An automation brand sells matched drives to builders of packaging and assembly machines, and has its motors made under contract. It needs a 200 V AC servo motor with a holding brake and an absolute encoder. The motor drives belts, screws and vertical axes, which must not drop when the power fails. It runs for two shifts a day beside coolant and dust. It bolts to faces and takes cables that customers already own, and its mounting screws are tightened from behind. Position must survive a power cut, on the amplifier's battery.

The contract maker is a motor works with winding, varnishing, presses, machining, grinding, balancing and electronics assembly. It buys in castings of all kinds, forgings, extrusions, mouldings, sintered and rubber parts, plating, painting and catalogue parts.

| Need | Target or limit |
|---|---|
| Output | 2 kW; 6.37 N m at 3,000 rpm; 15.9 N m peak; 4,500 rpm at most |
| Brake | holds 7 N m unpowered; releases at 24 V less 10% |
| Shaft load | 686 N across the tip, 196 N thrust |
| Bearing life | 20,000 h at 3,000 rpm |
| Rotor inertia, with brake | 3.5 kg cm² at most |
| Length behind mounting face | 260 mm at most |
| Section | within the 100 mm square flange, connectors excepted |
| Connectors, capped | 110 mm above the axis at most |
| Mass | 9.5 kg at most |
| Environment | IP65, air to 40 °C |
| Machine face | 95 h7 pilot, 3 mm high; four M8 screws on a 115 mm circle |
| Shaft end | 24 h6, 45 mm out, 8 mm key |
| Cable connectors, on top | MIL-DTL-5015 box receptacles 22-23P (power, brake) and 20-29P (encoder) |
| Volume | 6,000 a year |
| Factory cost | €320, tooling included |

# The design

## What a 45 mm shaft end asks of the bearings

The 686 N acts 59 mm ahead of the front bearing's middle, and the bearings stand 131 mm apart. The front one carries 686 × 190/131 = 995 N, the rear one 309 N. A 6206 (19.5 kN) lasts (19.5/0.995)³ = 7,500 million turns, or 42,000 h at 3,000 rpm. With the 196 N thrust and the wave washer's 75 N counted in full, the load is at most 0.56 × 995 + 2 × 271 = 1,100 N, which still gives 31,000 h. At the shaft's 24 mm shoulder the bending stress is 686 × 41/1,357 = 21 N/mm². The circlip groove governs: 686 × 51/2,297 = 15 N/mm², or about 60 with a notch factor of 4. C45 endures some 250 in reversed bending, so it is ample.

The front bearing is clamped and takes all thrust. The rear 6203 floats against a wave washer, because the aluminium housing outgrows the shaft when hot. Its outside of 40 mm passes the 42 mm stator bore, so the finished rotor goes in and out with both bearings on. A 6204, at 47 mm, would not pass.

## Slim rotor, brake at the back

| Choice | Taken | Alternative, and why it loses |
|---|---|---|
| Rotor | 40 mm over the magnets, 84 mm stack | 50 mm × 54 mm for the same torque: core and magnets rise from 1.6 to 2.5 kg cm², the whole to about 3.8, over the limit |
| Brake | behind the rear bearing | ahead of the stator: any work on it means pulling the rotor |
| Frame | extrusion between cast ends | die-cast barrel: 1° of draft over 128.5 mm leaves 2.2 mm to bore away at one end, and the tool costs far more |
| Encoder | own bearings, on a spring plate | disc fixed to the motor shaft, detector to the housing: the gap shifts by 205 × 11·10⁻⁶ × 80 = 0.18 mm as the motor heats |

The housing's length adds up to 18 front bracket + 128.5 frame + 11.5 rear bracket + 38 brake + 38.5 encoder = 234.5 mm.

## Torque from 84 mm of iron

Twelve teeth face eight poles. Each tooth has 82 turns of 0.75 mm wire, and four coils in parallel make a phase. I estimate 0.47 N m an ampere with hot magnets, so rated torque takes 6.37/0.47 = 13.6 A. At 4,500 rpm the line sees √3 × 0.47 × 471/3 = 128 V, which leaves room under 200 V for the winding's own drop, still to be worked out. The peak should take about 40 A hot, still to be tested.

The 24 magnets form three rings, each turned 5° from the last. That is a third of the 15° cogging period, so the main ripples cancel. A 0.5 mm glass band holds them and runs 0.5 mm from the stator.

The stack is 90.18 mm across in a 90 mm bore. At 180 °C the frame opens by 0.33 mm and the stack drops in. At 120 °C aluminium has outgrown iron by 0.10 mm, so 0.08 mm of grip remains. The loosest pair in tolerance keeps under 0.01 mm.

## Holding the axis when power fails

Six springs of 81 N press a 79 mm armature on a two-faced disc. With friction 0.35 and a mean radius of 27.5 mm it holds 2 × 0.35 × 486 × 0.0275 = 9.4 N m. It still holds 7 N m at a friction of 0.27.

To release, the magnet must pull 486 N across 0.2 mm, which takes about 230 ampere-turns in the two air gaps, or 290 at the widest gap of 0.25 mm. The 840-turn coil, hot at 43 Ω and on 21.6 V, gives 420. Spacers, armature and lined disc are each finished to size, so the gap needs no adjuster.

The brake is built in the open on three bosses of the rear bracket. Its housing covers it and carries the encoder, but none of the brake's torque.

## Keeping position beside a hot brake

A reflective detector reads a 35 mm glass disc. A ring magnet and two latches count turns on the battery. The spring plate stops the encoder body from turning but gives as the shaft runs out and grows. A lip seal keeps lining dust from the glass.

## Making 6,000 a year for €320

Cost decides for an extruded frame and for pressure die castings that are machined only at seats, faces and holes. The front bracket differs: its 10 mm flange and bearing hub are thick, and pores there would open into cut seats, so it is poured by gravity.

| Pieces | Material | Process, and what it asks |
|---|---|---|
| Front bracket | A356 | gravity die-cast; 2° draft, 1 mm stock |
| Frame | 6063-T6 | extruded, bored, tapped; one section throughout |
| Rear bracket, brake housing, encoder base and cover, pedestal | A380 | pressure die-cast; draft, cored pockets |
| Shaft | C45 | turned, milled, ground; seal land hardened |
| Balance rings | brass | turned |
| Laminations, 168 | M400-50A | stamped |
| End insulators | PPS-GF40 | moulded |
| Magnet body | S235 | turned, milled, pole face ground |
| Armature, brake plate | S235 | blanked, ground |
| Disc core, brake hub | sintered steel | pressed |
| Lining | phenolic | hot-pressed on the core, faced |
| Spacers, bearing liner | free-cutting steel, C45 | turned |
| Retainer, spring plate | S355, stainless 301 | blanked |
| Encoder body, hub | 6061, stainless 303 | turned |
| Pedestal and power gaskets | FKM | die-cut |
| Brake springs | stainless 304 | coiled |
| Connection and encoder boards | FR4 | etched, assembled |

Bearings, seals, keys, magnets, screws, brake connector, receptacles and code disc are bought.

## Flutes, seals and leads

The frame's corner flutes have a radius of 8.7 mm about the M8 screws, so a 13 mm head and its key run in from behind within the 100 mm square. O-rings close the round joints, and flat gaskets lie under the pedestal and receptacles.

Three phase leads of 2 mm² and two brake leads rise through a window in the frame into the pedestal. The earth lead starts at a screw on the frame. All are long enough to be soldered to the receptacle before it is lowered. Six encoder leads end in a plug on the board.

## Assembly and service

1. Wind and varnish the stator, then shrink the frame over it.
2. Magnetise and balance the rotor, fit its bearings and front bracket, and guide it in between centres.
3. Fit the rear bracket, build the brake, gauge its gap and cover it.
4. Fit the encoder base and encoder, set the zero, and close the cover.
5. Wire and close the pedestal, then press in the oil seal.

Brake service starts by removing the encoder, the price of putting the brake behind the motor. A pin restores the encoder hub's angle.

## Check against the brief

| Target | Verdict |
|---|---|
| Torque, power, speed | to be tested; 13.6 A rated by estimate |
| Brake holds 7 N m | met by calculation, 9.4 N m at a friction of 0.35 |
| Release at 21.6 V | to be tested; 420 ampere-turns against 290 at the widest gap |
| Shaft loads | met by calculation, about 60 N/mm² at the circlip groove against 250 |
| 20,000 h | fatigue life 31,000 h; grease life not shown: it must be worked out from the grease's data, as the bearings may reach 122 °C, and a shortfall calls for another grease or cooler bearings |
| Inertia | about 2.9 kg cm², to be tested |
| Length, section | met: 234.9 mm of 260, over the encoder receptacle's flange; 100 mm square, apart from the connectors and their mounts |
| Connector height | met, 99 mm of 110 with cap |
| Mass | met, 8.3 kg of 9.5 |
| IP65, 40 °C air | to be tested |
| Machine face, shaft end, connectors | met as drawn: 95 h7 pilot, 3 mm high, 9 mm holes on 115 mm; 24 h6, 45 mm out, 8 mm key; 22-23P and 20-29P |
| Position kept without power | to be tested |
| 6,000 a year | not shown; the processes suit it, but station times for winding, varnishing and balancing must be worked out |
| €320 | not costed; served by the extruded frame and the die castings, but parts, labour and tooling must be priced before release |

Weak spots:
- The encoder board may reach 119 °C with 125 °C chips, so the first motor needs a heat run. If they run hotter, the encoder needs a heat barrier or higher-rated chips. That run must also prove the loosest stator fit; if it slips, the laminations' lower limit must rise.
- The brake gap cannot be reset, and release is expected to fail beyond about 0.3 mm. The brake is for holding, not for repeated stops. How many power failures in motion it survives, with as little as 0.05 mm to wear, must be worked out before release.
- The disc's clearance on its square hub lets a held shaft turn about 0.35°.
- The detector's pads must be matched to its supplier's drawing before boards are ordered.

design.py (build123d, millimetres) builds the pieces and their assembly, and ends with product, the parts list, where each made piece names the folder of its shop programs. Its other words: bodies: what moves as one, the first standing still; joins: how the copies of a body hold; joints: a tree, each at 0 in the pose drawn; after: joints that move first; stops: copies that meet at the end of a range; springs: their two ends; cables: drawn only; order: each copy with the way it comes from, and how far; show: about six seconds of the product at work; stands: false if it is held, hung or bolted down; mounted: what a wall, door or bench holds; in_place: wound, tied or threaded where it sits; yearly: how many are made in a year; spec: the ratings, loads, sizes and flows of such a product; drives: what moves each axis; tools: tool points with their payload; tolerances: datums, sizes and fits that matter, by piece. Part 1 of 3:

FILE: design.py
"""AC servo motor, 2 kW at 3,000 rpm, 200 V class, with holding brake and absolute encoder.

Pieces on the shaft's axis are built along their own Z, which points to the rear, with Y up.
A name that ends in _AT is a station: the distance behind the mounting face.
Turned contours are lists of (radius, z).
"""
import functools
import math

from build123d import *


AXIS_HEIGHT = 50
STOCK, POURED_STOCK = 0.5, 1  # machining stock on pressure and on gravity die castings
LEAD_IN = 0.5  # chamfer of spigots, seats and shaft ends
EDGE_BREAK = 0.25  # chamfer of the cut edges that a hand meets
PITCH = {2: 0.4, 2.5: 0.45, 3: 0.5, 4: 0.7, 5: 0.8, 8: 1.25}  # ISO metric coarse
TAP_DRILL = {2: 1.6, 2.5: 2.05, 3: 2.5, 4: 3.3, 5: 4.2, 8: 6.8}
CLEAR = {2: 2.2, 2.5: 2.8, 3: 3.4, 4: 4.5, 5: 5.5}  # clearance holes
UP = (Align.CENTER, Align.CENTER, Align.MIN)
DOWN = (Align.CENTER, Align.CENTER, Align.MAX)


def polar(radius, angle):
    return radius * math.cos(math.radians(angle)), radius * math.sin(math.radians(angle))


def circle_of(radius, count, start=0):
    return [polar(radius, start + k * 360 / count) for k in range(count)]


def corners(x, y):
    return [(x, y), (-x, y), (-x, -y), (x, -y)]


# Mounting face: as IEC 60072 flange FF115, with 9 mm holes
FLANGE, FLANGE_T, FLANGE_TRIM, FLANGE_CORNER_R, FLANGE_DRAFT = 100, 10, 135, 4, 2
PILOT_D, PILOT_H, PILOT_FIT = 95, 3, 0.02  # h7
MOUNT_D, MOUNT_CIRCLE = 9, 115
MOUNT_HOLES = circle_of(MOUNT_CIRCLE / 2, 4, 45)

# Stations of the housing
FRAME_AT, REAR_AT, HOUSING_AT, BASE_AT, END_AT = 18, 146.5, 158, 196, 234.5
FRAME_L, REAR_L, HOUSING_L = REAR_AT - FRAME_AT, HOUSING_AT - REAR_AT, BASE_AT - HOUSING_AT

# Body section: flat top and bottom, crowned sides, and a flute in each corner for a mounting screw
BODY_TOP, BODY_SIDE, BODY_CROWN = 49.5, 49.8, 2.2
BAND, FLUTE_R, BAND_EDGE_R = 32, 8.7, 1
CAST_BANDS, CAST_EDGE_R = (32.4, 33), 2.5  # the rear castings stand proud of the frame's flutes, and their sides blend into them
GROOVE_W, GROOVE_DEEP = 2, 1.4
SIDE_GROOVES, TOP_GROOVES = (20.5, 25, 29.2), (23.5, 27.7)
FRAME_SCREWS = corners(28.5, 44.7)
FRAME_SCREW_BORE, FRAME_SCREW_SEAT = 8.4, 6
FRAME_THREAD, FRAME_DRILLED = 10.5, 13.5
HOUSING_SCREWS = corners(43.5, 27.5)
NOTCH_R, FRONT_NOTCH_L, REAR_NOTCH_L = 4.5, 5.5, 6.5  # room for the screw heads in the brake housing
HOUSING_DRAFT, NOTCH_DRAFT = 0.8, 3
# A pin through the rear bracket lets frame, bracket and brake housing go together one way only
BRACKET_PIN, BRACKET_PIN_D, BRACKET_PIN_L, PIN_HOLE_D, PIN_HOLE_DEEP = (20, 45.5), 3, 18, 3.4, 4

# Spigots with a groove for a 1.5 mm O-ring
SPIGOT_L, SPIGOT_FIT, CORD = 5, 0.04, 1.5
RING_GROOVE_W, RING_GROOVE_DEEP, RING_GROOVE_FROM = 2.15, 1.18, 1
STATOR_D, REAR_BORE = 90, 88

# Bearings (bore, outside, width) and seals (shaft, outside, width)
OIL_SEAL = (30, 45, 7)
DUST_SEAL = (12, 22, 7)
FRONT_BEARING, FRONT_BEARING_AT = (30, 62, 16), 6  # 6206
REAR_BEARING, REAR_BEARING_AT = (17, 40, 12), 139  # 6203, which passes the stator's bore on the finished rotor
ENCODER_BEARING = (12, 21, 5)  # 6801
WAVE_OD, WAVE_ID, WAVE_T, WAVE_H = 39.1, 33, 0.5, 2  # free height 4, 75 N
LINER_D, LINER_L, LINER_PRESS = 45, REAR_BEARING[2] + WAVE_H, 0.1  # it stays tight in the hot bracket
LINER_PLAY = 0.05  # the press fit closes the bore by 0.03, which leaves H7
RETAINER_SCREWS = circle_of(35.2, 3, 90)
RETAINER_BORE, RETAINER_SEAT = 14.5, 3.5
RETAINER_OD, RETAINER_ID, RETAINER_T = 80, 54, 5
RETAINER_AT = FRONT_BEARING_AT + FRONT_BEARING[2]

# Stator: 12 teeth, each with 82 turns of 0.75 mm wire; four coils in parallel are a phase
TEETH, SHEET, SHEETS, STACK_AT = 12, 0.5, 168, 39
STACK_L = SHEET * SHEETS
STACK_END = STACK_AT + STACK_L
# Shrink fit in an H7 bore: the frame goes on at 180 C, and at 120 C it still grips with 0.08
STATOR_BORE, STATOR_SHRINK, STATOR_LIMITS = 42, 0.18, [-0.04, 0.06]
TOOTH_W, TOOTH_TIP, TOOTH_ROOT, SLOT_MOUTH = 6.2, 22.5, 38.5, 2.4  # tip and root are measured along the tooth
# Liners and wedges stand out of both ends of the stack and lap the insulators: 2.5 mm of creepage from copper to iron
PAPER, WEDGE_T, PAPER_OUT, NEEDLE_GAP = 0.25, 0.5, 2.5, 1.8
STACK_PEGS, STACK_PEG_D = circle_of(41.5, 6), 2.5
PEG_PLAY, PEG_L, PEG_TAPER = 0.3, 2, 0.1  # the play takes up the moulding's shrinkage across the circle of pegs; the varnish fills it
INSULATOR_T, INSULATOR_H, INSULATOR_D, INSULATOR_RIM = 2, 11.5, 86, 2.7
CAP_T, CAP_R, CHEEK_T, CHEEK_W, CHEEK_H = 3, 1, 1.3, 9, 6.5  # the wire turns over a cap on each tooth, behind a cheek
BOARD_PEGS, BOARD_PEG_D = circle_of(41.5, 4, 45), 1.8
COIL_BULGE = 0.4  # the end turns build this much more than the layers in the slot; they keep 2 mm from the retainer's screws and the board
LINK_OD, LINK_ID, BOARD_T = 87, 48, 1.6  # connection board
LINK_AT = STACK_END + INSULATOR_H
COIL_LEAD = (32, 4.8)  # where a coil's two ends rise: along the tooth, and to each side of it
PHASE_PADS, PHASE_HOLE, COIL_HOLE = [(-7.5, 39), (0, 39), (7.5, 39)], 2, 1.1

# Rotor: 8 poles in three closed rings of magnets, bonded on in a jig that takes the keyway, banded, and only then magnetised
POLES, MAGNETS_IN_ROW, MAGNET_ARC = 8, 3, 44.7
SKEW_STEP = 360 / math.lcm(TEETH, POLES) / MAGNETS_IN_ROW  # each ring leads by a third of the cogging's period, which cancels it
CORE_D, MAGNET_D, SLEEVE_D, GLUE, BAND_LAP = 33, 40, 41, 0.03, 2
# Each balance ring has a seat and a shoulder of its own; the rear one stops short of the magnets
BALANCE_T, BALANCE_SHRINK, BALANCE_BORES, MAGNET_END_PLAY = 6.5, 0.06, (33.5, 30), 0.3

# Shaft end: 24 h6 with a DIN 6885 key, tight in its P9 keyway
SHAFT_D, SHAFT_OUT, SHAFT_USE, SHOULDER_R = 24, 45, 40, 1
KEYWAY_W, KEYWAY_DEEP, KEYWAY_L, KEYWAY_FROM = 8, 4, 25, 5
SHAFT_KEY_H, KEY_GRIP = 7, 0.03
TIP_SCREW, TIP_THREAD, TIP_DRILLED, TIP_CENTRE_D = 8, 20, 25, 11  # DIN 332-2 centre hole, to draw a hub on and hold it
CENTRE_D = 5  # rear centre hole
COLLAR_D, NECK_D, HUB_SEAT_D, STUB_D = 36, 23, 15, 8
JOURNAL_FIT, SLIP_FIT = 0.01, 0.02  # k5 over, f7 under
FRONT_CLIP = dict(t=1.5, groove=28.6, slot=1.6, lug=5, back=3.5, hole=2, wide=4, gap=4.2)  # DIN 471 30 x 1.5
HUB_CLIP = dict(t=1, groove=14.3, slot=1.1, lug=3.6, back=2.2, hole=1.7, wide=3.4, gap=3)  # DIN 471 15 x 1
STUB_AT, SHAFT_END_AT, END_THREAD, END_DRILLED = 201.5, 217, 8.5, 10.5
STUB_PIN_AT, STUB_PIN_D, STUB_PIN_L, STUB_PIN_TOP = 203.5, 2, 8, 5.8  # in line with the keyway, it clocks the encoder's hub to the poles

# Brake: it holds 7 N m, with springs of stainless wire for the heat beside the coil; coil 24 close-wound layers of 35 turns of 0.315 mm wire, 30 ohms
# It is built up on the rear bracket in the open: the hub centres the loose disc, and the springs clamp it last
BRAKE_D, BRAKE_BORE, MAGNET_BODY_L, END_WALL = 79, 26, 19.3, 4.5
COIL_R0, COIL_R1, COIL_DEEP, POTTING_T, POTTING_SUNK = 21.5, 29.8, 14, 1, 0.3
AIR_GAP, ARMATURE_T = 0.2, 4.8  # spacer, armature and lined disc are each finished to size: the gap comes out at 0.15 to 0.25
PLATE_SEAT_D, PLATE_PLAY, PLATE_T, PLATE_BORE = 84, 0.2, 2.8, 45
DISC_D, LINING_ID, LINING_T = 62, 48, 1.7
DISC_CORE_D, DISC_T, DISC_BOSS_D, DISC_BOSS_L, DISC_KEYS, DISC_KEY_D, DISC_LEAD_IN, PUNCH_LAND = 56, 2, 41, 3.5, 6, 5, 0.4, 0.15
SPACER_D, SPACER_PLAY, SPACER_R, SPACER_BORE, SPACER_HOLE, SPACER_NOSE_L = 8, 0.15, 35.5, 4.2, 6, 2.3
SPACER_ANGLES = (45, 135, 270)  # uneven, so that the brake fits one way only
SPACERS, SPRINGS = [polar(SPACER_R, angle) for angle in SPACER_ANGLES], circle_of(34.5, 6)
SPRING_D, SPRING_WIRE, SPRING_COILS, SPRING_FITTED, SPRING_FREE, SPRING_POCKET = 7, 1.3, 8, 15.5, 20.3, 7.4
BRAKE_BOSS_W, BOSS_FILLET, HEAD_NOTCH_W, HEAD_NOTCH_DEEP = 9, 0.8, 8, 4.5
LEAD_SLOT_W, LEAD_SLOT_DEEP, LEAD_HOLE, LEAD_HOLE_D = 8, 12, (0, 36.5), 6
BRAKE_SOCKET_D, BRAKE_SOCKET_L, BRAKE_SOCKET_NOSE, BRAKE_PLUG_D, BRAKE_PLUG_IN, BRAKE_PLUG_L = 7, 13.5, 5, 5, 4, 6
HUB_AF, HUB_R, HUB_L, HUB_PLAY, HUB_LEAD_IN = 27, 2.2, 8, 0.07, 0.6
KEY_W, KEY_L, KEY_IN_SHAFT, KEY_IN_HUB = 5, 10, 3, 2.3  # DIN 6885 A
PLATE_AT = HOUSING_AT
DISC_AT = PLATE_AT + PLATE_T + LINING_T
ARMATURE_AT = DISC_AT + DISC_T + LINING_T
MAGNET_BODY_AT = ARMATURE_AT + ARMATURE_T + AIR_GAP
SPACER_L = MAGNET_BODY_AT - PLATE_AT - PLATE_T
HUB_AT = 156.8  # its end stays 1.4 from the armature, and 4.8 of the disc's square bears on it
HUB_CLIP_AT, KEY_AT = HUB_AT + HUB_L, HUB_AT + HUB_L - KEY_L / 2 - LEAD_IN

# Encoder base and cover
OCTAGON_X, OCTAGON_Y, OCTAGON_CORNER, BASE_FLANGE_T = 44.5, 43, 16.5, 5.3
BASE_T = 4.5  # the web
COVER_AT = BASE_AT + BASE_FLANGE_T
COVER_L, COVER_FLANGE_T, COVER_R0, COVER_R1, COVER_WALL = END_AT - COVER_AT, 6.2, 41, 38.5, 2.8
COVER_SCREW_R, COVER_SEAT = 45.4, 4
COVER_SCREWS = circle_of(COVER_SCREW_R, 4, 45)
COVER_BORE, TOWER_WALL, TOWER_DIAGONAL = 76, 2.4, 35.4
TOWER_W, TOWER_TOP, TOWER_THREAD, TOWER_DRILLED = 38.6, 58, 7, 9.5
BASE_PILOT_D, BASE_PILOT_L, BASE_RING_D = 30, 4, 78
BASE_SCREWS, TAB_SCREWS, TAB_BOSS = [polar(30, angle) for angle in (40, 140, 270)], circle_of(30, 2), 8  # uneven, so that the base fits one way only

# Encoder
TETHER_T, TETHER_AT = 0.3, BASE_AT + TAB_BOSS
TETHER_L, TETHER_BORE, TETHER_ARM, TETHER_EYE, TAB_SIZE, TAB_SLOT = 42, 14, 6, 6.4, (9, 18), 10
TETHER_SCREWS, TETHER_THREAD = circle_of(14.3, 2, 90), 6
# Four cuts leave a blade along each edge of the plate: one pair carries the encoder's screws, the other the arms
BLADE_W, BLADE_R, EYE_CUT, ARM_CUT = 1, 1.2, (31, 4), (26, 1.2)
TETHER_W = 2 * TETHER_SCREWS[0][1] + BLADE_W
TETHER_GAP = 1  # two washers stand the body off, so that the plate bends over its whole length
ENCODER_AT = TETHER_AT + TETHER_T + TETHER_GAP
ENCODER_D, ENCODER_NOSE_D, ENCODER_NOSE_L, ENCODER_L, CHAMBER_D, BEARING_STEP = 50, 36, 9, 17.5, 38, 2
CHAMBER_Z = 2 * ENCODER_BEARING[2] + BEARING_STEP
OPTIC_ANGLE, TRACK_R = 270, 14.5  # the detector lights the disc and reads it from the same side, across 1.6 mm
BOARD_SCREWS, BOARD_BORE = circle_of(22, 3, 30), 14
BOARD_AT = ENCODER_AT + ENCODER_L
QUILL_AT, QUILL_L, QUILL_FLANGE_D, QUILL_SLOT_W, QUILL_SLOT_L = 202, 24, 20, 2.05, 3  # the hollow hub
CODE_D, CODE_T, CODE_AT, RING_MAGNET_D, RING_MAGNET_T = 35, 1, 219.3, 19, 1.5
LATCH_OFF = 2  # the turn-counting latches hang under the board, their middles so far outside the ring magnet's rim
SOCKET_Y, SOCKET_SIZE, PLUG_PITCH = 20, (12.75, 6.1, 2), 1.5  # Molex Pico-Lock, six ways
SOCKET_WALL, PLUG_IN, PLUG_L = 0.3, 4.9, 6.7

# Receptacles: MIL-DTL-5015 box mount, shell 22 with 1 3/8-18 thread and shell 20 with 1 1/4-18
POWER_AT, SIGNAL_AT = 120, 215.8
POWER = dict(plate=41.3, t=3, holes=31.8, thread=34.9, rear=31.8, pin=2.4, cap=36.9, rim=41.2, cap_h=15.5, dish=1.6,
             pins=[(0, 0), *circle_of(8.5, 7)])
SIGNAL = dict(plate=38.1, t=2.5, holes=29.4, thread=31.8, rear=28.6, pin=1.6, cap=33.5, rim=38, cap_h=15.3, dish=0.3,
              pins=[*circle_of(4, 6), *circle_of(8.5, 11)])
BARREL_H, REAR_SHELL, CUP_L, THREAD_PITCH, CAP_WALL = 19, 8, 4, 1.41, 0.9
GASKET_T, GASKET_GAP = 1, 0.8  # free and squeezed
WASHER_T, PLAIN_WASHER_T, SPRING_WASHER_T = 1, 0.5, 0.8  # captive under a pan head: a sealing, a plain and a spring washer
WASHERS_T, SEALED_WASHERS_T = PLAIN_WASHER_T + SPRING_WASHER_T, WASHER_T + SPRING_WASHER_T
POWER_SCREWS, SIGNAL_SCREWS = corners(POWER["holes"] / 2, POWER["holes"] / 2), corners(SIGNAL["holes"] / 2, SIGNAL["holes"] / 2)

# Pedestal, built upright about its receptacle, X to the rear. Rows: height, half width, rear, front corners, front middle
PEDESTAL_H, PEDESTAL_WALL, PEDESTAL_TOP_T, LIP_H = 23.4, 2.5, 3.2, 2.6
PILLAR, FOOT_D = 6.4, 5.8  # a foot under each screw stands on the bare frame, limits the gasket's squeeze and earths the pedestal
PAD_D = 5  # a bare pad under each corner of the receptacle does the same for its shell
PEDESTAL_LIP, LIP_EDGE_R, LIP_COVE_R = (22.3, 23.5, -32, -35.3), 0.5, 0.4
PEDESTAL_ROWS = [(0, 21.2, 22.4, -30.6, -33.8), (12, 21, 22.1, -29, -32), (PEDESTAL_H, 20.7, 21.6, -26.1, -28.7)]
WINDOW_AT, WINDOW_L, WINDOW_W, WINDOW_R = 133.5, 13, 22, 3.5
GROMMET_WALL, WINDOW_LINER_H = 0.7, 6.6
EARTH_AT, EARTH_TURN, TERMINAL_L = 98.5, -40, 11.8
EARTH_WASHER_D, EARTH_WASHERS_T = 9, 1.7  # a plain and a spring washer for M4, which keep the screw's tip off the stator
PEDESTAL_Z = AXIS_HEIGHT + BODY_TOP + GASKET_GAP
POWER_Z = PEDESTAL_Z + PEDESTAL_H + GASKET_GAP
SIGNAL_Z = AXIS_HEIGHT + TOWER_TOP + GASKET_GAP

# Shipping wrap of the shaft
FILM_T, FILM_TIP, TIE_AT, TIE_W, TIE_T = 0.1, 11, -27.3, 3.2, 1.2


def spigot(d, root, way):
    """Contour of a spigot, from its tip to the face that it stands on; way is +1 to the rear."""
    r, tip = (d - SPIGOT_FIT) / 2, root + way * SPIGOT_L
    return [(r - LEAD_IN, tip), (r, tip - way * LEAD_IN), (r, root)]


def ring_groove(d, root, way):
    """Root radius and both flanks of a spigot's O-ring groove."""
    return (d - SPIGOT_FIT) / 2 - RING_GROOVE_DEEP, *sorted((root + way * RING_GROOVE_FROM, root + way * (RING_GROOVE_FROM + RING_GROOVE_W)))


def seat(d, mouth, floor, lead=LEAD_IN):
    """Contour of a bore or of a shaft's seat (negative lead), from its chamfered mouth inward."""
    return [(d / 2 + lead, mouth), (d / 2, mouth + math.copysign(lead, floor - mouth)), (d / 2, floor)]


def half_section(points):
    with BuildSketch(Plane.XZ) as sketch:
        Polygon(*points, align=None)
    return sketch.sketch


def outside_of(contour, way):
    """What turning takes off: all that lies outside the contour and before its first point."""
    (r0, z0), (r1, z1) = contour[0], contour[-1]
    return half_section([(0, z0), *contour, (FLANGE, z1), (FLANGE, z0 + 5 * way), (0, z0 + 5 * way)])


def inside_of(contour):
    """What boring takes out."""
    return half_section([(0, contour[0][1]), *contour, (0, contour[-1][1])])


def groove_section(root, z0, z1):
    return half_section([(root, z0), (root + 3, z0), (root + 3, z1), (root, z1)])


def ring_section(outer, inner):
    with BuildSketch() as sketch:
        Circle(outer / 2)
        Circle(inner / 2, mode=Mode.SUBTRACT)
    return sketch.sketch


def tapped_hole(d, thread, drilled=None):
    """A blind thread from z = 0 downward, with its deeper tap drill."""
    with BuildPart() as hole:
        Cylinder(d / 2, thread, align=DOWN)
        Cylinder(TAP_DRILL[d] / 2, drilled or thread + 4 * PITCH[d], align=DOWN)
    return hole.part


def facing_front(points, z):
    return [Location((x, y, z), (180, 0, 0)) for x, y in points]


def facing_rear(points, z):
    return [Location((x, y, z)) for x, y in points]


def face_outline(part, z):
    """The outer edge of the flat face at z."""
    return part.faces().filter_by(Plane.XY).filter_by_position(Axis.Z, z - 0.01, z + 0.01).sort_by(SortBy.AREA)[-1].outer_wire()


def mouths(part, d, z):
    """The rims at z of all holes of one diameter."""
    return part.edges().filter_by(GeomType.CIRCLE).filter_by_position(Axis.Z, z - 0.01, z + 0.01).filter_by(lambda edge: abs(2 * edge.radius - d) < 0.01)


def body_section(top=BODY_TOP, side=BODY_SIDE, bands=(BAND, BAND), side_edge_r=BAND_EDGE_R):
    edge, (wide, high) = side - BODY_CROWN, bands
    with BuildSketch() as sketch:
        with BuildLine():
            for s in (1, -1):
                ThreePointArc((s * edge, -s * high), (s * side, 0), (s * edge, s * high))
                Polyline([(s * x, s * y) for x, y in [(edge, high), (wide, high), (wide, top), (-wide, top), (-wide, high), (-edge, high)]])
        make_face()
        fillet([v for v in sketch.vertices() if abs(v.X) < wide + 1 and abs(v.Y) < high + 1], FLUTE_R)
        fillet([v for v in sketch.vertices() if abs(v.Y) > top - 1], BAND_EDGE_R)
        fillet([v for v in sketch.vertices() if abs(v.X) > edge - 1], side_edge_r)
    return sketch.sketch


def casting_section():
    return body_section(BODY_TOP + 0.1, BODY_SIDE + 0.1, CAST_BANDS, CAST_EDGE_R)


def radial_slots(radius, angles, width):
    """Slots from a round end at the radius out through the rim."""
    with BuildSketch() as sketch:
        for angle in angles:
            with Locations(polar(radius + width / 2, angle)):
                SlotCenterToCenter(width, width, rotation=angle)
    return sketch.sketch


def octagon_section():
    with BuildSketch() as sketch:
        Rectangle(2 * OCTAGON_X, 2 * OCTAGON_Y)
        chamfer(sketch.vertices(), OCTAGON_CORNER)
        fillet(sketch.vertices(), 3)
    return sketch.sketch


# ---------------------------------------------------------------- housing

HUB_FACE = RETAINER_AT - 0.2  # the retainer bears on the bearing's ring
FRONT_PILOT = [*seat(PILOT_D - PILOT_FIT, -PILOT_H, 0, -LEAD_IN)]
FRONT_SEAL_SEAT = seat(OIL_SEAL[1], -PILOT_H, OIL_SEAL[2] - PILOT_H)
FRONT_BEARING_SEAT = [*seat(FRONT_BEARING[1], HUB_FACE, FRONT_BEARING_AT), (27.5, FRONT_BEARING_AT), (27.5, 5.3), (21, 5.3), (21, 3)]
FRONT_SPIGOT, FRONT_GROOVE = spigot(STATOR_D, FRAME_AT, 1), ring_groove(STATOR_D, FRAME_AT, 1)
FRONT_RECESS = [(41, FRAME_AT + SPIGOT_L + 1), (41, HUB_FACE)]
POCKET_R, POCKET_W, POCKET_FLOOR, POCKET_FROM = 38, 6.6, 11, 14


def hub_pocket(top):
    """A pocket round the bearing hub, between two retainer screws."""
    with BuildPart() as pocket:
        with BuildSketch(Plane.XY.offset(top)) as mouth:
            Polygon((0, 0), polar(FLANGE, POCKET_FROM), polar(FLANGE, 120 - POCKET_FROM), align=None)
            add(ring_section(2 * POCKET_R + POCKET_W, 2 * POCKET_R - POCKET_W), mode=Mode.INTERSECT)
            fillet(mouth.vertices(), 2.6)
        extrude(amount=top - POCKET_FLOOR, dir=(0, 0, -1), taper=2.5)
        fillet(pocket.edges().group_by(Axis.Z)[0], 1.5)
    return pocket.part


def flange_section():
    with BuildSketch() as sketch:
        Rectangle(FLANGE, FLANGE)
        Circle(FLANGE_TRIM / 2, mode=Mode.INTERSECT)
        fillet(sketch.vertices(), FLANGE_CORNER_R)
    return sketch.sketch


@functools.cache
def front_bracket_casting():
    front, tip, floor = -PILOT_H - POURED_STOCK, FRAME_AT + SPIGOT_L + POURED_STOCK, FRONT_BEARING_AT + POURED_STOCK
    with BuildPart() as part:
        extrude(Pos(0, 0, FLANGE_T) * flange_section(), -FLANGE_T - POURED_STOCK, taper=FLANGE_DRAFT)
        extrude(Pos(0, 0, FLANGE_T) * body_section(FLANGE / 2, BODY_SIDE), FRAME_AT - FLANGE_T + POURED_STOCK, taper=FLANGE_DRAFT)
        revolve(half_section([(0, front), (48.2, front), (48.3, -2), (49.3, -POURED_STOCK), (49.3, 0), (47, FRAME_AT + POURED_STOCK), (46, FRAME_AT + 2), (45.8, tip), (0, tip)]), Axis.Z)
        revolve(inside_of([(40.4, tip), (40.3, HUB_FACE + POURED_STOCK), (30.2, HUB_FACE + POURED_STOCK), (29.5, floor + 2), (27.5, floor),
                           (21.5, floor), (20, floor - 1.5), (19.9, 3.5), (21.7, front)]), Axis.Z, mode=Mode.SUBTRACT)
        with PolarLocations(0, len(RETAINER_SCREWS), 90):
            add(hub_pocket(tip), mode=Mode.SUBTRACT)
    return part.part


def make_front_bracket():
    with BuildPart() as part:
        add(front_bracket_casting())
        revolve(outside_of(FRONT_PILOT, -1), Axis.Z, mode=Mode.SUBTRACT)
        revolve(outside_of(FRONT_SPIGOT, 1), Axis.Z, mode=Mode.SUBTRACT)
        revolve(groove_section(*FRONT_GROOVE), Axis.Z, mode=Mode.SUBTRACT)
        for contour in (FRONT_RECESS, FRONT_SEAL_SEAT, FRONT_BEARING_SEAT):
            revolve(inside_of(contour), Axis.Z, mode=Mode.SUBTRACT)
        chamfer(face_outline(part, 0).edges(), EDGE_BREAK)
        with Locations(MOUNT_HOLES):
            Hole(MOUNT_D / 2)
        with Locations(facing_front(RETAINER_SCREWS, -PILOT_H)):
            CounterBoreHole(CLEAR[5] / 2, RETAINER_BORE / 2, PILOT_H + RETAINER_SEAT)
        with Locations(facing_front(FRAME_SCREWS, 0)):
            CounterBoreHole(CLEAR[4] / 2, FRAME_SCREW_BORE / 2, FRAME_SCREW_SEAT)
        for d, z in ((MOUNT_D, 0), (MOUNT_D, FLANGE_T), (FRAME_SCREW_BORE, 0), (RETAINER_BORE, -PILOT_H)):
            chamfer(mouths(part, d, z), EDGE_BREAK)
    return part.part


FRAME_BORE = [*seat(STATOR_D, 0, STACK_END - FRAME_AT), (REAR_BORE / 2, STACK_END - FRAME_AT), (REAR_BORE / 2, FRAME_L)]
FRAME_REAR_MOUTH = seat(REAR_BORE, FRAME_L, FRAME_L - 1)
PEDESTAL_THREADS = [(y, POWER_AT + x - FRAME_AT) for x, y in POWER_SCREWS]  # across, along


def frame_section():
    crown_r = (BAND**2 + BODY_CROWN**2) / (2 * BODY_CROWN)
    with BuildSketch() as sketch:
        add(body_section())
        for y in SIDE_GROOVES:
            with Locations(corners(BODY_SIDE - crown_r + math.sqrt(crown_r**2 - y**2) + 1, y)):
                SlotOverall(2 * (GROOVE_DEEP + 1), GROOVE_W, mode=Mode.SUBTRACT)
        for x in TOP_GROOVES:
            with Locations(corners(x, BODY_TOP + 1)):
                SlotOverall(2 * (GROOVE_DEEP + 1), GROOVE_W, rotation=90, mode=Mode.SUBTRACT)
    return sketch.sketch


def make_frame():
    with BuildPart() as part:
        extrude(frame_section(), FRAME_L)
        revolve(inside_of(FRAME_BORE), Axis.Z, mode=Mode.SUBTRACT)
        revolve(inside_of(FRAME_REAR_MOUTH), Axis.Z, mode=Mode.SUBTRACT)
        with Locations(facing_front(FRAME_SCREWS, 0) + facing_rear(FRAME_SCREWS, FRAME_L)):
            add(tapped_hole(4, FRAME_THREAD, FRAME_DRILLED), mode=Mode.SUBTRACT)
        with BuildSketch(Plane.XZ.offset(-BODY_TOP)):
            with Locations((0, WINDOW_AT - FRAME_AT)):
                RectangleRounded(WINDOW_W, WINDOW_L, WINDOW_R)
            with Locations(PEDESTAL_THREADS):
                Circle(3 / 2)
            with Locations((0, EARTH_AT - FRAME_AT)):
                Circle(4 / 2)
        extrude(amount=15, mode=Mode.SUBTRACT)
        with Locations((*BRACKET_PIN, FRAME_L)):
            Hole(PIN_HOLE_D / 2, PIN_HOLE_DEEP)
    return part.part


LINER_Z = REAR_BEARING_AT - REAR_AT
REAR_FRONT_SPIGOT, REAR_FRONT_GROOVE = spigot(REAR_BORE, 0, -1), ring_groove(REAR_BORE, 0, -1)
REAR_BACK_SPIGOT, REAR_BACK_GROOVE = spigot(STATOR_D, REAR_L, 1), ring_groove(STATOR_D, REAR_L, 1)
REAR_HUB_R, REAR_HUB_END, REAR_WEB, REAR_HOLE_R = 26.3, 9.2, (-1, 3), 15.5
REAR_LINER_SEAT = [*seat(LINER_D, LINER_Z, LINER_Z + LINER_L), (REAR_HOLE_R, LINER_Z + LINER_L), (REAR_HOLE_R, REAR_HUB_END + 1)]
REAR_PLATE_SEAT = seat(PLATE_SEAT_D, REAR_L + SPIGOT_L, PLATE_AT - REAR_AT)


def brake_bosses():
    """Three bosses that carry the brake, tied to the rim."""
    with BuildPart() as bosses:
        extrude(Pos(0, 0, REAR_WEB[1]) * radial_slots(SPACER_R, SPACER_ANGLES, BRAKE_BOSS_W + 0.6), REAR_L + STOCK - REAR_WEB[1], taper=2)
        Cylinder(REAR_BORE / 2, 2 * REAR_L, align=UP, mode=Mode.INTERSECT)
    return bosses.part


@functools.cache
def rear_bracket_casting():
    parting, front, back, nose = REAR_L + STOCK, -SPIGOT_L - STOCK, REAR_L + SPIGOT_L + STOCK, LINER_Z - STOCK
    hub, floor = REAR_HUB_R, LINER_Z + LINER_L - STOCK
    with BuildPart() as part:
        extrude(Pos(0, 0, parting) * casting_section(), -REAR_L - 2 * STOCK, taper=1.2)
        revolve(half_section([(0, nose), (hub - 0.3, nose), (hub, REAR_WEB[0] - 1), (hub + 1, REAR_WEB[0]), (39.8, REAR_WEB[0]), (40.8, REAR_WEB[0] - 1),
                              (41, front), (44.4, front), (44.6, 0), (46.2, parting), (45.55, parting + 0.6), (45.35, back), (0, back)]), Axis.Z)
        revolve(inside_of([(41.7, back), (41.2, REAR_WEB[1] + 1), (40.2, REAR_WEB[1]), (hub + 1.2, REAR_WEB[1]), (hub + 0.2, REAR_WEB[1] + 1), (hub - 0.2, REAR_HUB_END)]), Axis.Z, mode=Mode.SUBTRACT)
        revolve(inside_of([(LINER_D / 2 - 0.3, nose), (LINER_D / 2 - 0.8, floor - 0.8), (LINER_D / 2 - 1.6, floor), (REAR_HOLE_R - 0.4, floor), (REAR_HOLE_R - 0.7, REAR_HUB_END + 1)]), Axis.Z, mode=Mode.SUBTRACT)
        add(brake_bosses())
        web = part.faces().filter_by(Plane.XY).filter_by_position(Axis.Z, REAR_WEB[1] - 0.1, REAR_WEB[1] + 0.1)
        fillet([edge for edge in web.edges() if min((edge @ 0.5 - (*p, REAR_WEB[1])).length for p in SPACERS) < BRAKE_BOSS_W], BOSS_FILLET)
        # cored groove and leads of the screw holes
        revolve(half_section([(45, -STOCK), (45.25, 5), (45.75, 5.5), (46.55, 5.5), (47.05, 5), (47.3, -STOCK)]), Axis.Z, mode=Mode.SUBTRACT)
        for screws, wide, narrow in ((FRAME_SCREWS, 2.15, 1.55), (HOUSING_SCREWS, 1.6, 1.25)):
            with Locations(facing_rear(screws, -STOCK)):
                Cone(wide, narrow, parting + STOCK, align=UP, mode=Mode.SUBTRACT)
        with Locations(facing_rear(SPACERS, parting)):
            Cone(1.25, 1.6, parting - REAR_WEB[1], align=DOWN, mode=Mode.SUBTRACT)
    return part.part


def make_rear_bracket():
    with BuildPart() as part:
        add(rear_bracket_casting())
        revolve(half_section([(35, -SPIGOT_L), *REAR_FRONT_SPIGOT, (FLANGE, 0), (FLANGE, LINER_Z - 2), (0, LINER_Z - 2), (0, LINER_Z), (35, LINER_Z)]), Axis.Z, mode=Mode.SUBTRACT)
        revolve(outside_of(REAR_BACK_SPIGOT, 1), Axis.Z, mode=Mode.SUBTRACT)
        for groove in (REAR_FRONT_GROOVE, REAR_BACK_GROOVE):
            revolve(groove_section(*groove), Axis.Z, mode=Mode.SUBTRACT)
        for contour in (REAR_LINER_SEAT, REAR_PLATE_SEAT):
            revolve(inside_of(contour), Axis.Z, mode=Mode.SUBTRACT)
        with Locations(FRAME_SCREWS):
            Hole(CLEAR[4] / 2)
        with Locations(HOUSING_SCREWS + SPACERS):
            Hole(4 / 2)
        with Locations(BRACKET_PIN):
            Hole(BRACKET_PIN_D / 2)
        with Locations(LEAD_HOLE):
            Hole(LEAD_HOLE_D / 2)
    return part.part


LINER_OUTSIDE = [*seat(LINER_D + LINER_PRESS, LINER_L, 0, -LEAD_IN)]
LINER_INSIDE = seat(REAR_BEARING[1] + LINER_PLAY, 0, LINER_L)


def make_bearing_liner():
    with BuildPart() as part:
        revolve(half_section(LINER_OUTSIDE + LINER_INSIDE), Axis.Z)
    return part.part


HOUSING_FLOOR = HOUSING_L - END_WALL
HOUSING_MOUTH = [*seat(STATOR_D, 0, SPIGOT_L + 0.5), (44, SPIGOT_L + 1.5)]
HOUSING_PILOT_SEAT = seat(BASE_PILOT_D, HOUSING_L, HOUSING_FLOOR - 1)
POCKET_WEB, CORE_ROUND = 4.5, 2
SIDE_POCKET, TOP_POCKET = [(44.4, 28.4), (40.3, 28.4), (45, 20.8)], [(27.8, 45.2), (20, 45.2), (27.8, 40.2)]


def notch_section(screws):
    """Room for four screw heads, open to the outside."""
    reach = 20
    with BuildSketch() as sketch:
        with Locations([(x + math.copysign(reach / 2 - NOTCH_R, x), y + math.copysign(reach / 2 - NOTCH_R, y)) for x, y in screws]):
            RectangleRounded(reach, reach, NOTCH_R)
    return sketch.sketch


def front_notches():
    return extrude(Pos(0, 0, -STOCK) * notch_section(FRAME_SCREWS), FRONT_NOTCH_L + STOCK, taper=NOTCH_DRAFT)


def corner_pockets(triangle, mouth, floor):
    """A cored pocket in each of four corners."""
    with BuildPart() as pockets:
        with BuildSketch(Plane.XY.offset(mouth)):
            Polygon(*triangle, align=None)
            offset(amount=CORE_ROUND)
        extrude(amount=abs(floor - mouth), dir=(0, 0, floor - mouth), taper=1.1)
        fillet(pockets.edges().filter_by_position(Axis.Z, floor - 0.01, floor + 0.01), 0.8)
        mirror(about=Plane.YZ)
        mirror(about=Plane.XZ)
    return pockets.part


def side_pockets():
    return corner_pockets(SIDE_POCKET, -STOCK, HOUSING_L - REAR_NOTCH_L - POCKET_WEB)


@functools.cache
def brake_housing_casting():
    rear = HOUSING_L + STOCK
    with BuildPart() as part:
        extrude(Pos(0, 0, -STOCK) * casting_section(), rear + STOCK)
        draft(part.faces().filter_by(Plane.XY, reverse=True), Plane.XY.offset(-STOCK), HOUSING_DRAFT)
        revolve(inside_of([(44.6, -STOCK), (43.8, HOUSING_FLOOR - 1), (42.8, HOUSING_FLOOR), (14.6, HOUSING_FLOOR), (14.2, rear)]), Axis.Z, mode=Mode.SUBTRACT)
        add(front_notches(), mode=Mode.SUBTRACT)
        extrude(Pos(0, 0, rear) * notch_section(HOUSING_SCREWS), -REAR_NOTCH_L - STOCK, taper=NOTCH_DRAFT, mode=Mode.SUBTRACT)
        add(side_pockets(), mode=Mode.SUBTRACT)
        add(corner_pockets(TOP_POCKET, rear, FRONT_NOTCH_L + POCKET_WEB - 1), mode=Mode.SUBTRACT)
    return part.part


def make_brake_housing():
    with BuildPart() as part:
        add(brake_housing_casting())
        Box(2 * FLANGE, 2 * FLANGE, HOUSING_L, align=UP, mode=Mode.INTERSECT)
        for contour in (HOUSING_MOUTH, HOUSING_PILOT_SEAT):
            revolve(inside_of(contour), Axis.Z, mode=Mode.SUBTRACT)
        chamfer(face_outline(part, HOUSING_L).edges(), EDGE_BREAK)
        with Locations(HOUSING_SCREWS):
            Hole(CLEAR[4] / 2)
        with Locations(facing_front([BRACKET_PIN], 0)):
            Hole(PIN_HOLE_D / 2, PIN_HOLE_DEEP)
        with Locations(facing_rear(BASE_SCREWS, HOUSING_L)):
            Hole(3 / 2, END_WALL + 1)
    return part.part


BASE_PILOT = seat(BASE_PILOT_D - SPIGOT_FIT, -BASE_PILOT_L, 0, -LEAD_IN)
DUST_SEAL_FLOOR = DUST_SEAL[2] + 0.3 - BASE_PILOT_L
BASE_SEAL_SEAT = [*seat(DUST_SEAL[1], -BASE_PILOT_L, DUST_SEAL_FLOOR), (8.5, DUST_SEAL_FLOOR), (8.5, BASE_T + 1.5)]
BASE_GROOVE_DEEP = 1.2  # a groove for an O-ring in each face


@functools.cache
def encoder_base_casting():
    nose, r = -BASE_PILOT_L - STOCK, BASE_RING_D / 2
    with BuildPart() as part:
        extrude(Pos(0, 0, BASE_FLANGE_T) * octagon_section(), -BASE_FLANGE_T - STOCK, taper=2)
        revolve(inside_of([(36, BASE_FLANGE_T), (36, BASE_T)]), Axis.Z, mode=Mode.SUBTRACT)
        revolve(half_section([(0, nose), (15.3, nose), (15.6, 0), (14.5, BASE_T), (13.5, BASE_T + 0.8), (0, BASE_T + 0.8)]), Axis.Z)
        # rim that centres the cover
        revolve(half_section([(34.2, BASE_T), (COVER_BORE / 2 - 0.2, BASE_T), (COVER_BORE / 2 - 0.5, BASE_T + 2.8), (37, BASE_T + 3.3), (35.1, BASE_T + 3.3), (34.8, BASE_T + 0.6)]), Axis.Z)
        with Locations(facing_rear(TAB_SCREWS, BASE_T)):
            Cone(3.8, 3.5, TAB_BOSS - BASE_T, align=UP)
        for mouth, floor in ((-STOCK, BASE_GROOVE_DEEP), (BASE_FLANGE_T + STOCK, BASE_FLANGE_T - BASE_GROOVE_DEEP)):
            revolve(half_section([(r - 0.35, mouth), (r - 0.15, floor), (r + 1.85, floor), (r + 2.05, mouth)]), Axis.Z, mode=Mode.SUBTRACT)
        revolve(inside_of([(10.7, nose), (10.3, DUST_SEAL_FLOOR - STOCK), (8.2, DUST_SEAL_FLOOR - STOCK), (8, BASE_T + 1)]), Axis.Z, mode=Mode.SUBTRACT)
    return part.part


def make_encoder_base():
    with BuildPart() as part:
        add(encoder_base_casting())
        revolve(outside_of(BASE_PILOT, -1), Axis.Z, mode=Mode.SUBTRACT)
        revolve(inside_of(BASE_SEAL_SEAT), Axis.Z, mode=Mode.SUBTRACT)
        with Locations(BASE_SCREWS):
            Hole(CLEAR[3] / 2)
        with Locations(COVER_SCREWS + TAB_SCREWS):
            Hole(3 / 2)
    return part.part


TOWER_Z = SIGNAL_AT - COVER_AT
TOWER_OVERHANG = SIGNAL["plate"] / 2 - TOWER_Z
COVER_ROOM = [(COVER_BORE / 2, 0), (COVER_R1 - COVER_WALL + 0.1, COVER_L - COVER_WALL - 1.2), (COVER_R1 - COVER_WALL - 1.2, COVER_L - COVER_WALL)]


def tower_well():
    """The well for the receptacle's shell and its leads, along Y."""
    top = Plane(origin=(0, TOWER_TOP + 2, TOWER_Z), x_dir=(1, 0, 0), z_dir=(0, 1, 0))
    with BuildPart() as well:
        with BuildSketch(top):
            Circle(SIGNAL["rear"] / 2 + 0.55)
        extrude(amount=-REAR_SHELL - 3, taper=1.5)
        with BuildSketch(top) as throat:
            with Locations((0, TOWER_Z - COVER_L / 2)):
                Rectangle(TOWER_W - 2 * TOWER_WALL, COVER_L - 2 * TOWER_WALL)
            Rectangle(TOWER_DIAGONAL, TOWER_DIAGONAL, rotation=45, mode=Mode.INTERSECT)
            fillet(throat.vertices(), 2)
        extrude(amount=-30, taper=1.3)
    return well.part


@functools.cache
def encoder_cover_casting():
    top = TOWER_TOP + 0.9
    with BuildPart() as part:
        revolve(half_section([(0, 0), (COVER_R0, 0), (COVER_R0, COVER_FLANGE_T), (COVER_R1, COVER_L), (0, COVER_L)]), Axis.Z)
        fillet(part.edges().sort_by(Axis.Z)[-1], 1.5)
        extrude(octagon_section(), COVER_FLANGE_T, taper=2)
        with BuildSketch():
            with Locations((0, top)):
                RectangleRounded(TOWER_W, 32, 0.8, align=(Align.CENTER, Align.MAX))
        extrude(amount=COVER_L, taper=0.7)
        with BuildSketch():
            with Locations((0, top)):
                RectangleRounded(TOWER_W, top - OCTAGON_Y - 1, 0.8, align=(Align.CENTER, Align.MAX))
        extrude(amount=-TOWER_OVERHANG, taper=2)
        with BuildSketch(Plane.XY.offset(COVER_FLANGE_T)):
            with PolarLocations(COVER_SCREW_R + 5, 4, 45):
                SlotCenterToCenter(10, 8.4)
        extrude(amount=COVER_SEAT - COVER_FLANGE_T, taper=5, mode=Mode.SUBTRACT)
        revolve(inside_of(COVER_ROOM), Axis.Z, mode=Mode.SUBTRACT)
        add(tower_well(), mode=Mode.SUBTRACT)
    return part.part


def make_encoder_cover():
    with BuildPart() as part:
        add(encoder_cover_casting())
        split(bisect_by=Plane.XZ.offset(-TOWER_TOP), keep=Keep.TOP)
        with Locations(COVER_SCREWS):
            Hole(CLEAR[3] / 2)
        with Locations([Location((x, TOWER_TOP, TOWER_Z + z), (-90, 0, 0)) for x, z in SIGNAL_SCREWS]):
            add(tapped_hole(3, TOWER_THREAD, TOWER_DRILLED), mode=Mode.SUBTRACT)
    return part.part


def pedestal_section(z, half, rear, corner, nose, inset=0, r=2):
    half, rear, corner, nose = half - inset, rear - inset, corner + inset, nose + inset
    with BuildSketch(Plane.XY.offset(z)) as sketch:
        with BuildLine():
            Polyline((corner, -half), (rear, -half), (rear, half), (corner, half))
            ThreePointArc((corner, half), (nose, 0), (corner, -half))
        make_face()
        fillet(sketch.vertices(), r)
    return sketch.sketch


def pedestal_room(ceiling):
    """The hollow, with a pillar for each screw."""
    free, front = POWER["holes"] / 2 - PILLAR / 2, PEDESTAL_ROWS[-1][3] + PEDESTAL_WALL - 3.5
    rear, side = (size - PEDESTAL_WALL for size in (PEDESTAL_ROWS[1][2], PEDESTAL_ROWS[1][1]))
    with BuildPart() as room:
        with BuildSketch() as mouth:
            Rectangle(2 * free, 2 * side)
            with Locations((rear, 0)):
                Rectangle(rear - front, 2 * free, align=(Align.MAX, Align.CENTER))
            fillet(mouth.vertices(), 2.2)
        extrude(amount=ceiling, taper=2)
        fillet(room.edges().group_by(Axis.Z)[-1], 1)
    return room.part


@functools.cache
def pedestal_casting():
    ceiling = PEDESTAL_H - PEDESTAL_TOP_T
    with BuildPart() as part:
        loft([pedestal_section(*row) for row in PEDESTAL_ROWS])
        fillet(part.edges().group_by(Axis.Z)[-1], 0.8)
        extrude(pedestal_section(0, *PEDESTAL_LIP, r=2.6), LIP_H, taper=3)
        ledge = part.faces().filter_by(Plane.XY).filter_by_position(Axis.Z, LIP_H - 0.1, LIP_H + 0.1)[0]
        fillet(ledge.inner_wires()[0].edges(), LIP_COVE_R)
        ledge = part.faces().filter_by(Plane.XY).filter_by_position(Axis.Z, LIP_H - 0.1, LIP_H + 0.1)[0]
        fillet(ledge.outer_wire().edges(), LIP_EDGE_R)
        with Locations(POWER_SCREWS):
            Cone(FOOT_D / 2 - 0.15, FOOT_D / 2, GASKET_GAP, align=DOWN)
        with Locations(facing_rear(POWER_SCREWS, PEDESTAL_H)):
            Cone(PAD_D / 2, PAD_D / 2 - 0.1, GASKET_GAP + STOCK, align=UP)
        add(pedestal_room(ceiling), mode=Mode.SUBTRACT)
        with Locations((0, 0, ceiling - 1)):
            Cone(POWER["rear"] / 2 + 0.6, POWER["rear"] / 2 + 0.3, PEDESTAL_TOP_T + 1, align=UP, mode=Mode.SUBTRACT)
    return part.part


def make_pedestal():
    with BuildPart() as part:
        add(pedestal_casting())
        split(bisect_by=Plane.XY.offset(PEDESTAL_H + GASKET_GAP), keep=Keep.BOTTOM)
        with Locations(POWER_SCREWS):
            Hole(CLEAR[3] / 2)
    return part.part


def make_power_gasket():
    with BuildPart() as part:
        add(make_receptacle_gasket(POWER))
        with Locations(POWER_SCREWS):
            Hole(PAD_D / 2 + 0.1)
    return part.part


def make_pedestal_gasket():
    front, rear, width = PEDESTAL_LIP[2] + 3.7, WINDOW_AT - POWER_AT + WINDOW_L / 2 + 0.1, POWER["holes"] + FOOT_D + 0.4
    with BuildPart() as part:
        with BuildSketch():
            add(pedestal_section(0, *PEDESTAL_LIP, inset=-0.1, r=2.6))
            with Locations(((front + rear) / 2, 0)):
                RectangleRounded(rear - front, width, PILLAR / 2, mode=Mode.SUBTRACT)
        extrude(amount=GASKET_T)
    return part.part


def make_window_liner():
    with BuildPart() as part:
        with BuildSketch():
            RectangleRounded(WINDOW_L - GLUE, WINDOW_W - GLUE, WINDOW_R)
            offset(amount=-GROMMET_WALL, mode=Mode.SUBTRACT)
        extrude(amount=WINDOW_LINER_H)
    return part.part


def make_retainer():
    with BuildPart() as part:
        extrude(ring_section(RETAINER_OD, RETAINER_ID), RETAINER_T)
        with Locations(RETAINER_SCREWS):
            Hole(5 / 2)
    return part.part


# ---------------------------------------------------------------- stator

def slot_outline(inset=0.0, mouth=STATOR_BORE / 2 - 1):
    """A slot about +X, from its mouth round to its mouth again; inset lies inside the iron's edge."""
    half = math.pi / TEETH
    c, s = math.cos(half), math.sin(half)
    tip, root, flank, gap = TOOTH_TIP + inset, TOOTH_ROOT - inset, TOOTH_W / 2 + inset, SLOT_MOUTH / 2
    side = [(mouth, -gap)] * bool(mouth) + [((tip - gap * s) / c, -gap)] + [(u * c + flank * s, flank * c - u * s) for u in (tip, root)]
    return [*side, (root / c, 0), *[(x, -y) for x, y in reversed(side)]]


def toothed_section(outer, bore):
    with BuildSketch() as sketch:
        add(ring_section(outer, bore))
        with PolarLocations(0, TEETH, 180 / TEETH):
            Polygon(*slot_outline(), align=None, mode=Mode.SUBTRACT)
    return sketch.sketch


def make_lamination():
    with BuildPart() as part:
        with BuildSketch():
            add(toothed_section(STATOR_D + STATOR_SHRINK, STATOR_BORE))
            with Locations(STACK_PEGS):
                Circle(STACK_PEG_D / 2, mode=Mode.SUBTRACT)
        extrude(amount=SHEET)
    return part.part


def make_slot_liner():
    with BuildPart() as part:
        with BuildSketch():
            Polygon(*slot_outline(0, None), *reversed(slot_outline(PAPER, None)), align=None)
        extrude(amount=STACK_L + 2 * PAPER_OUT)
    return part.part


def make_slot_wedge():
    """Pushed in after winding: it laps both lips of the liner and shuts the slot's mouth."""
    half = math.pi / TEETH
    x, y = slot_outline(PAPER, None)[1]
    under = [(x, y), ((TOOTH_TIP + PAPER) / math.cos(half), 0), (x, -y)]
    with BuildPart() as part:
        with BuildSketch():
            Polygon(*[(u + WEDGE_T / math.cos(half), v) for u, v in under], *reversed(under), align=None)
        extrude(amount=STACK_L + 2 * PAPER_OUT)
    return part.part

def tooth_cap():
    """Along +X: the rounded cap that the wire turns over, and the cheek that keeps the coil out of the bore."""
    with BuildPart() as cap:
        with BuildSketch(Plane.YZ.offset(TOOTH_TIP - CHEEK_T / 2)) as section:
            Rectangle(TOOTH_W, CAP_T, align=(Align.CENTER, Align.MIN))
            fillet(section.vertices().group_by(Axis.Y)[-1], CAP_R)
        extrude(amount=(INSULATOR_D - INSULATOR_RIM + CHEEK_T) / 2 - TOOTH_TIP)
        with BuildSketch(Plane.XY.offset(INSULATOR_T)):
            with Locations((TOOTH_TIP - CHEEK_T / 2, 0)):
                Rectangle(CHEEK_T, CHEEK_W)
        extrude(amount=CHEEK_H - INSULATOR_T, taper=1)
    return cap.part


def make_end_insulator():
    r, rim, peg = INSULATOR_D / 2, INSULATOR_D / 2 - INSULATOR_RIM, (STACK_PEG_D - PEG_PLAY) / 2
    with BuildPart() as part:
        extrude(toothed_section(INSULATOR_D, STATOR_BORE + PEG_PLAY), INSULATOR_T)
        revolve(half_section([(rim, INSULATOR_T), (r, INSULATOR_T), (r - 0.25, INSULATOR_H), (rim + 0.25, INSULATOR_H)]), Axis.Z)
        with PolarLocations(0, TEETH):
            add(tooth_cap())
        with Locations(STACK_PEGS):
            Cone(peg - PEG_TAPER, peg, PEG_L, align=DOWN)
        with Locations(facing_rear(BOARD_PEGS, INSULATOR_H)):
            Cone(BOARD_PEG_D / 2, BOARD_PEG_D / 2 - 0.1, BOARD_T + 0.3, align=UP)
    return part.part


def coil_build(along):
    """How thick the layers lie on the liner, at a place along the tooth."""
    return along * math.tan(math.pi / TEETH) - NEEDLE_GAP / 2 - TOOTH_W / 2 - PAPER


def coil_section(along):
    build = coil_build(along)
    with BuildSketch(Plane.YZ.offset(along)) as sketch:
        RectangleRounded(TOOTH_W + 2 * (PAPER + build), STACK_L + 2 * (CAP_T + build + COIL_BULGE), CAP_R + build)
    return sketch.sketch


def make_stator_coil():
    """All turns as one solid."""
    with BuildPart() as part:
        loft([coil_section(TOOTH_TIP + PAPER + WEDGE_T), coil_section(TOOTH_ROOT - PAPER - 0.05)], ruled=True)
        Box(2 * STATOR_D, TOOTH_W + 2 * PAPER, STACK_L + 2 * CAP_T, mode=Mode.SUBTRACT)
    return part.part


def coil_lead(tooth, side):
    along, across = COIL_LEAD
    return polar(math.hypot(along, across), tooth * 360 / TEETH + side * math.degrees(math.atan2(across, along)))


def make_connection_board():
    with BuildPart() as part:
        extrude(ring_section(LINK_OD, LINK_ID), BOARD_T)
        with Locations(BOARD_PEGS):
            Hole(BOARD_PEG_D / 2 + 0.1)
        with Locations(PHASE_PADS):
            Hole(PHASE_HOLE / 2)
        with Locations([coil_lead(tooth, side) for tooth in range(TEETH) for side in (1, -1)]):
            Hole(COIL_HOLE / 2)
    return part.part


# ---------------------------------------------------------------- rotor

RING_ATS, SHOULDER_AT = (STACK_AT - BALANCE_T, STACK_END + MAGNET_END_PLAY), SHAFT_USE + SHOULDER_R - SHAFT_OUT
SHAFT_FRONT = [*seat(SHAFT_D - JOURNAL_FIT, -SHAFT_OUT, SHOULDER_AT, -LEAD_IN),
               *seat(FRONT_BEARING[0] + JOURNAL_FIT, SHOULDER_AT, RETAINER_AT, -1), *seat(COLLAR_D, RETAINER_AT, RING_ATS[0], -0.3)]
SHAFT_TAIL = [*seat(STUB_D - SLIP_FIT, SHAFT_END_AT, STUB_AT, -LEAD_IN), *seat(DUST_SEAL[0], STUB_AT, HUB_CLIP_AT + 3, -1),
              *seat(HUB_SEAT_D - SLIP_FIT, HUB_CLIP_AT + 3, HUB_AT, -LEAD_IN), *seat(REAR_BEARING[0] + JOURNAL_FIT, HUB_AT, REAR_BEARING_AT, -0.3),
              *seat(NECK_D, REAR_BEARING_AT, RING_ATS[1] + BALANCE_T + 1, -0.3)]
SHAFT_CORE = [*seat(BALANCE_BORES[1] + BALANCE_SHRINK, RING_ATS[1] + BALANCE_T + 1, RING_ATS[1], -LEAD_IN), *seat(CORE_D, RING_ATS[1], STACK_AT, -0.3),
              *seat(BALANCE_BORES[0] + BALANCE_SHRINK, STACK_AT, RING_ATS[0], -0.2)]
CLIP_GROOVES = [(FRONT_CLIP["groove"] / 2, FRONT_BEARING_AT - FRONT_CLIP["slot"], FRONT_BEARING_AT), (HUB_CLIP["groove"] / 2, HUB_CLIP_AT, HUB_CLIP_AT + HUB_CLIP["slot"])]
# middle station, length, width and floor of each keyway
KEYWAYS = [(KEYWAY_FROM + KEYWAY_L / 2 - SHAFT_OUT, KEYWAY_L - KEY_GRIP, KEYWAY_W - KEY_GRIP, SHAFT_D / 2 - KEYWAY_DEEP), (KEY_AT, KEY_L, KEY_W, HUB_SEAT_D / 2 - KEY_IN_SHAFT)]
CENTRE_DEEP, TIP_CENTRE_DEEP = (d / 2 / math.tan(math.radians(30)) for d in (CENTRE_D, TIP_CENTRE_D))


def make_shaft():
    with BuildPart() as part:
        with BuildSketch(Plane.XZ) as contour:
            Polygon((0, -SHAFT_OUT), *SHAFT_FRONT, *reversed(SHAFT_TAIL + SHAFT_CORE), (0, SHAFT_END_AT), align=None)
            fillet(contour.vertices().sort_by_distance((*SHAFT_FRONT[2], 0))[0], SHOULDER_R)
        revolve(axis=Axis.Z)
        for groove in CLIP_GROOVES:
            revolve(groove_section(*groove), Axis.Z, mode=Mode.SUBTRACT)
        for middle, length, width, floor in KEYWAYS:
            with BuildSketch(Plane.XZ.offset(-floor)):
                with Locations((0, middle)):
                    SlotOverall(length, width, rotation=90)
            extrude(amount=-2 * KEYWAY_DEEP, mode=Mode.SUBTRACT)
        with Locations(facing_front([(0, 0)], -SHAFT_OUT)):
            add(tapped_hole(TIP_SCREW, TIP_THREAD, TIP_DRILLED), mode=Mode.SUBTRACT)
            Cone(0, TIP_CENTRE_D / 2, TIP_CENTRE_DEEP, align=DOWN, mode=Mode.SUBTRACT)
        with Locations((0, 0, SHAFT_END_AT)):
            add(tapped_hole(4, END_THREAD, END_DRILLED), mode=Mode.SUBTRACT)
            Cone(0, CENTRE_D / 2, CENTRE_DEEP, align=DOWN, mode=Mode.SUBTRACT)
        with Locations((0, 0, STUB_PIN_AT)):
            Cylinder(STUB_PIN_D / 2, 2 * STUB_D, rotation=(90, 0, 0), mode=Mode.SUBTRACT)
    return part.part


BALANCE_OUTSIDE = seat(MAGNET_D, 0, BALANCE_T, -0.3)


def make_balance_ring(bore=BALANCE_BORES[0]):
    """Drilled beside the band when the rotor is balanced."""
    with BuildPart() as part:
        revolve(half_section(BALANCE_OUTSIDE + seat(bore, 0, BALANCE_T)[::-1]), Axis.Z)
    return part.part


def make_rear_balance_ring():
    return make_balance_ring(BALANCE_BORES[1])


def magnet_angle(pole, ring):
    return pole * 360 / POLES + (ring - (MAGNETS_IN_ROW - 1) / 2) * SKEW_STEP


def make_magnet():
    r, length = CORE_D / 2 + GLUE, STACK_L / MAGNETS_IN_ROW
    with BuildPart() as part:
        revolve(half_section([(r, 0), (MAGNET_D / 2, 0), (MAGNET_D / 2, length), (r, length)]), Axis.Z, MAGNET_ARC)
    return part.part


def make_ring(outer, inner, height):
    with BuildPart() as part:
        extrude(ring_section(outer, inner), height)
    return part.part


def make_magnet_band():
    return make_ring(SLEEVE_D, MAGNET_D, STACK_L + 2 * BAND_LAP)


# ---------------------------------------------------------------- brake

MAGNET_BODY_OUTSIDE = seat(BRAKE_D, MAGNET_BODY_L, 0, -LEAD_IN)
POCKET_DEEP = SPRING_FITTED - AIR_GAP


def lead_notch():
    """Room for the brake's socket and plug."""
    return radial_slots(LEAD_HOLE[1], [90], LEAD_SLOT_W)


def make_magnet_body():
    with BuildPart() as part:
        revolve(half_section([*MAGNET_BODY_OUTSIDE, (BRAKE_BORE / 2, 0), (BRAKE_BORE / 2, MAGNET_BODY_L)]), Axis.Z)
        extrude(ring_section(2 * COIL_R1, 2 * COIL_R0), COIL_DEEP, mode=Mode.SUBTRACT)
        with Locations((0, (COIL_R1 + BRAKE_D / 2) / 2, 0)):
            Box(LEAD_SLOT_W, 14, LEAD_SLOT_DEEP, align=UP, mode=Mode.SUBTRACT)
        with Locations(SPRINGS):
            Cylinder(SPRING_POCKET / 2, POCKET_DEEP, align=UP, mode=Mode.SUBTRACT)
        with Locations(SPACERS):
            Hole(CLEAR[4] / 2)
        extrude(Pos(0, 0, MAGNET_BODY_L) * radial_slots(SPACER_R, SPACER_ANGLES, HEAD_NOTCH_W), -HEAD_NOTCH_DEEP, mode=Mode.SUBTRACT)
    return part.part


def make_brake_coil():
    return make_ring(2 * COIL_R1 - 0.3, 2 * COIL_R0 + 0.3, COIL_DEEP - POTTING_T - POTTING_SUNK)


def make_potting():
    return make_ring(2 * COIL_R1, 2 * COIL_R0, POTTING_T)


def make_armature():
    with BuildPart() as part:
        with BuildSketch():
            add(ring_section(BRAKE_D, BRAKE_BORE))
            add(radial_slots(SPACER_R, SPACER_ANGLES, SPACER_D + SPACER_PLAY), mode=Mode.SUBTRACT)
            add(lead_notch(), mode=Mode.SUBTRACT)
        extrude(amount=ARMATURE_T)
    return part.part
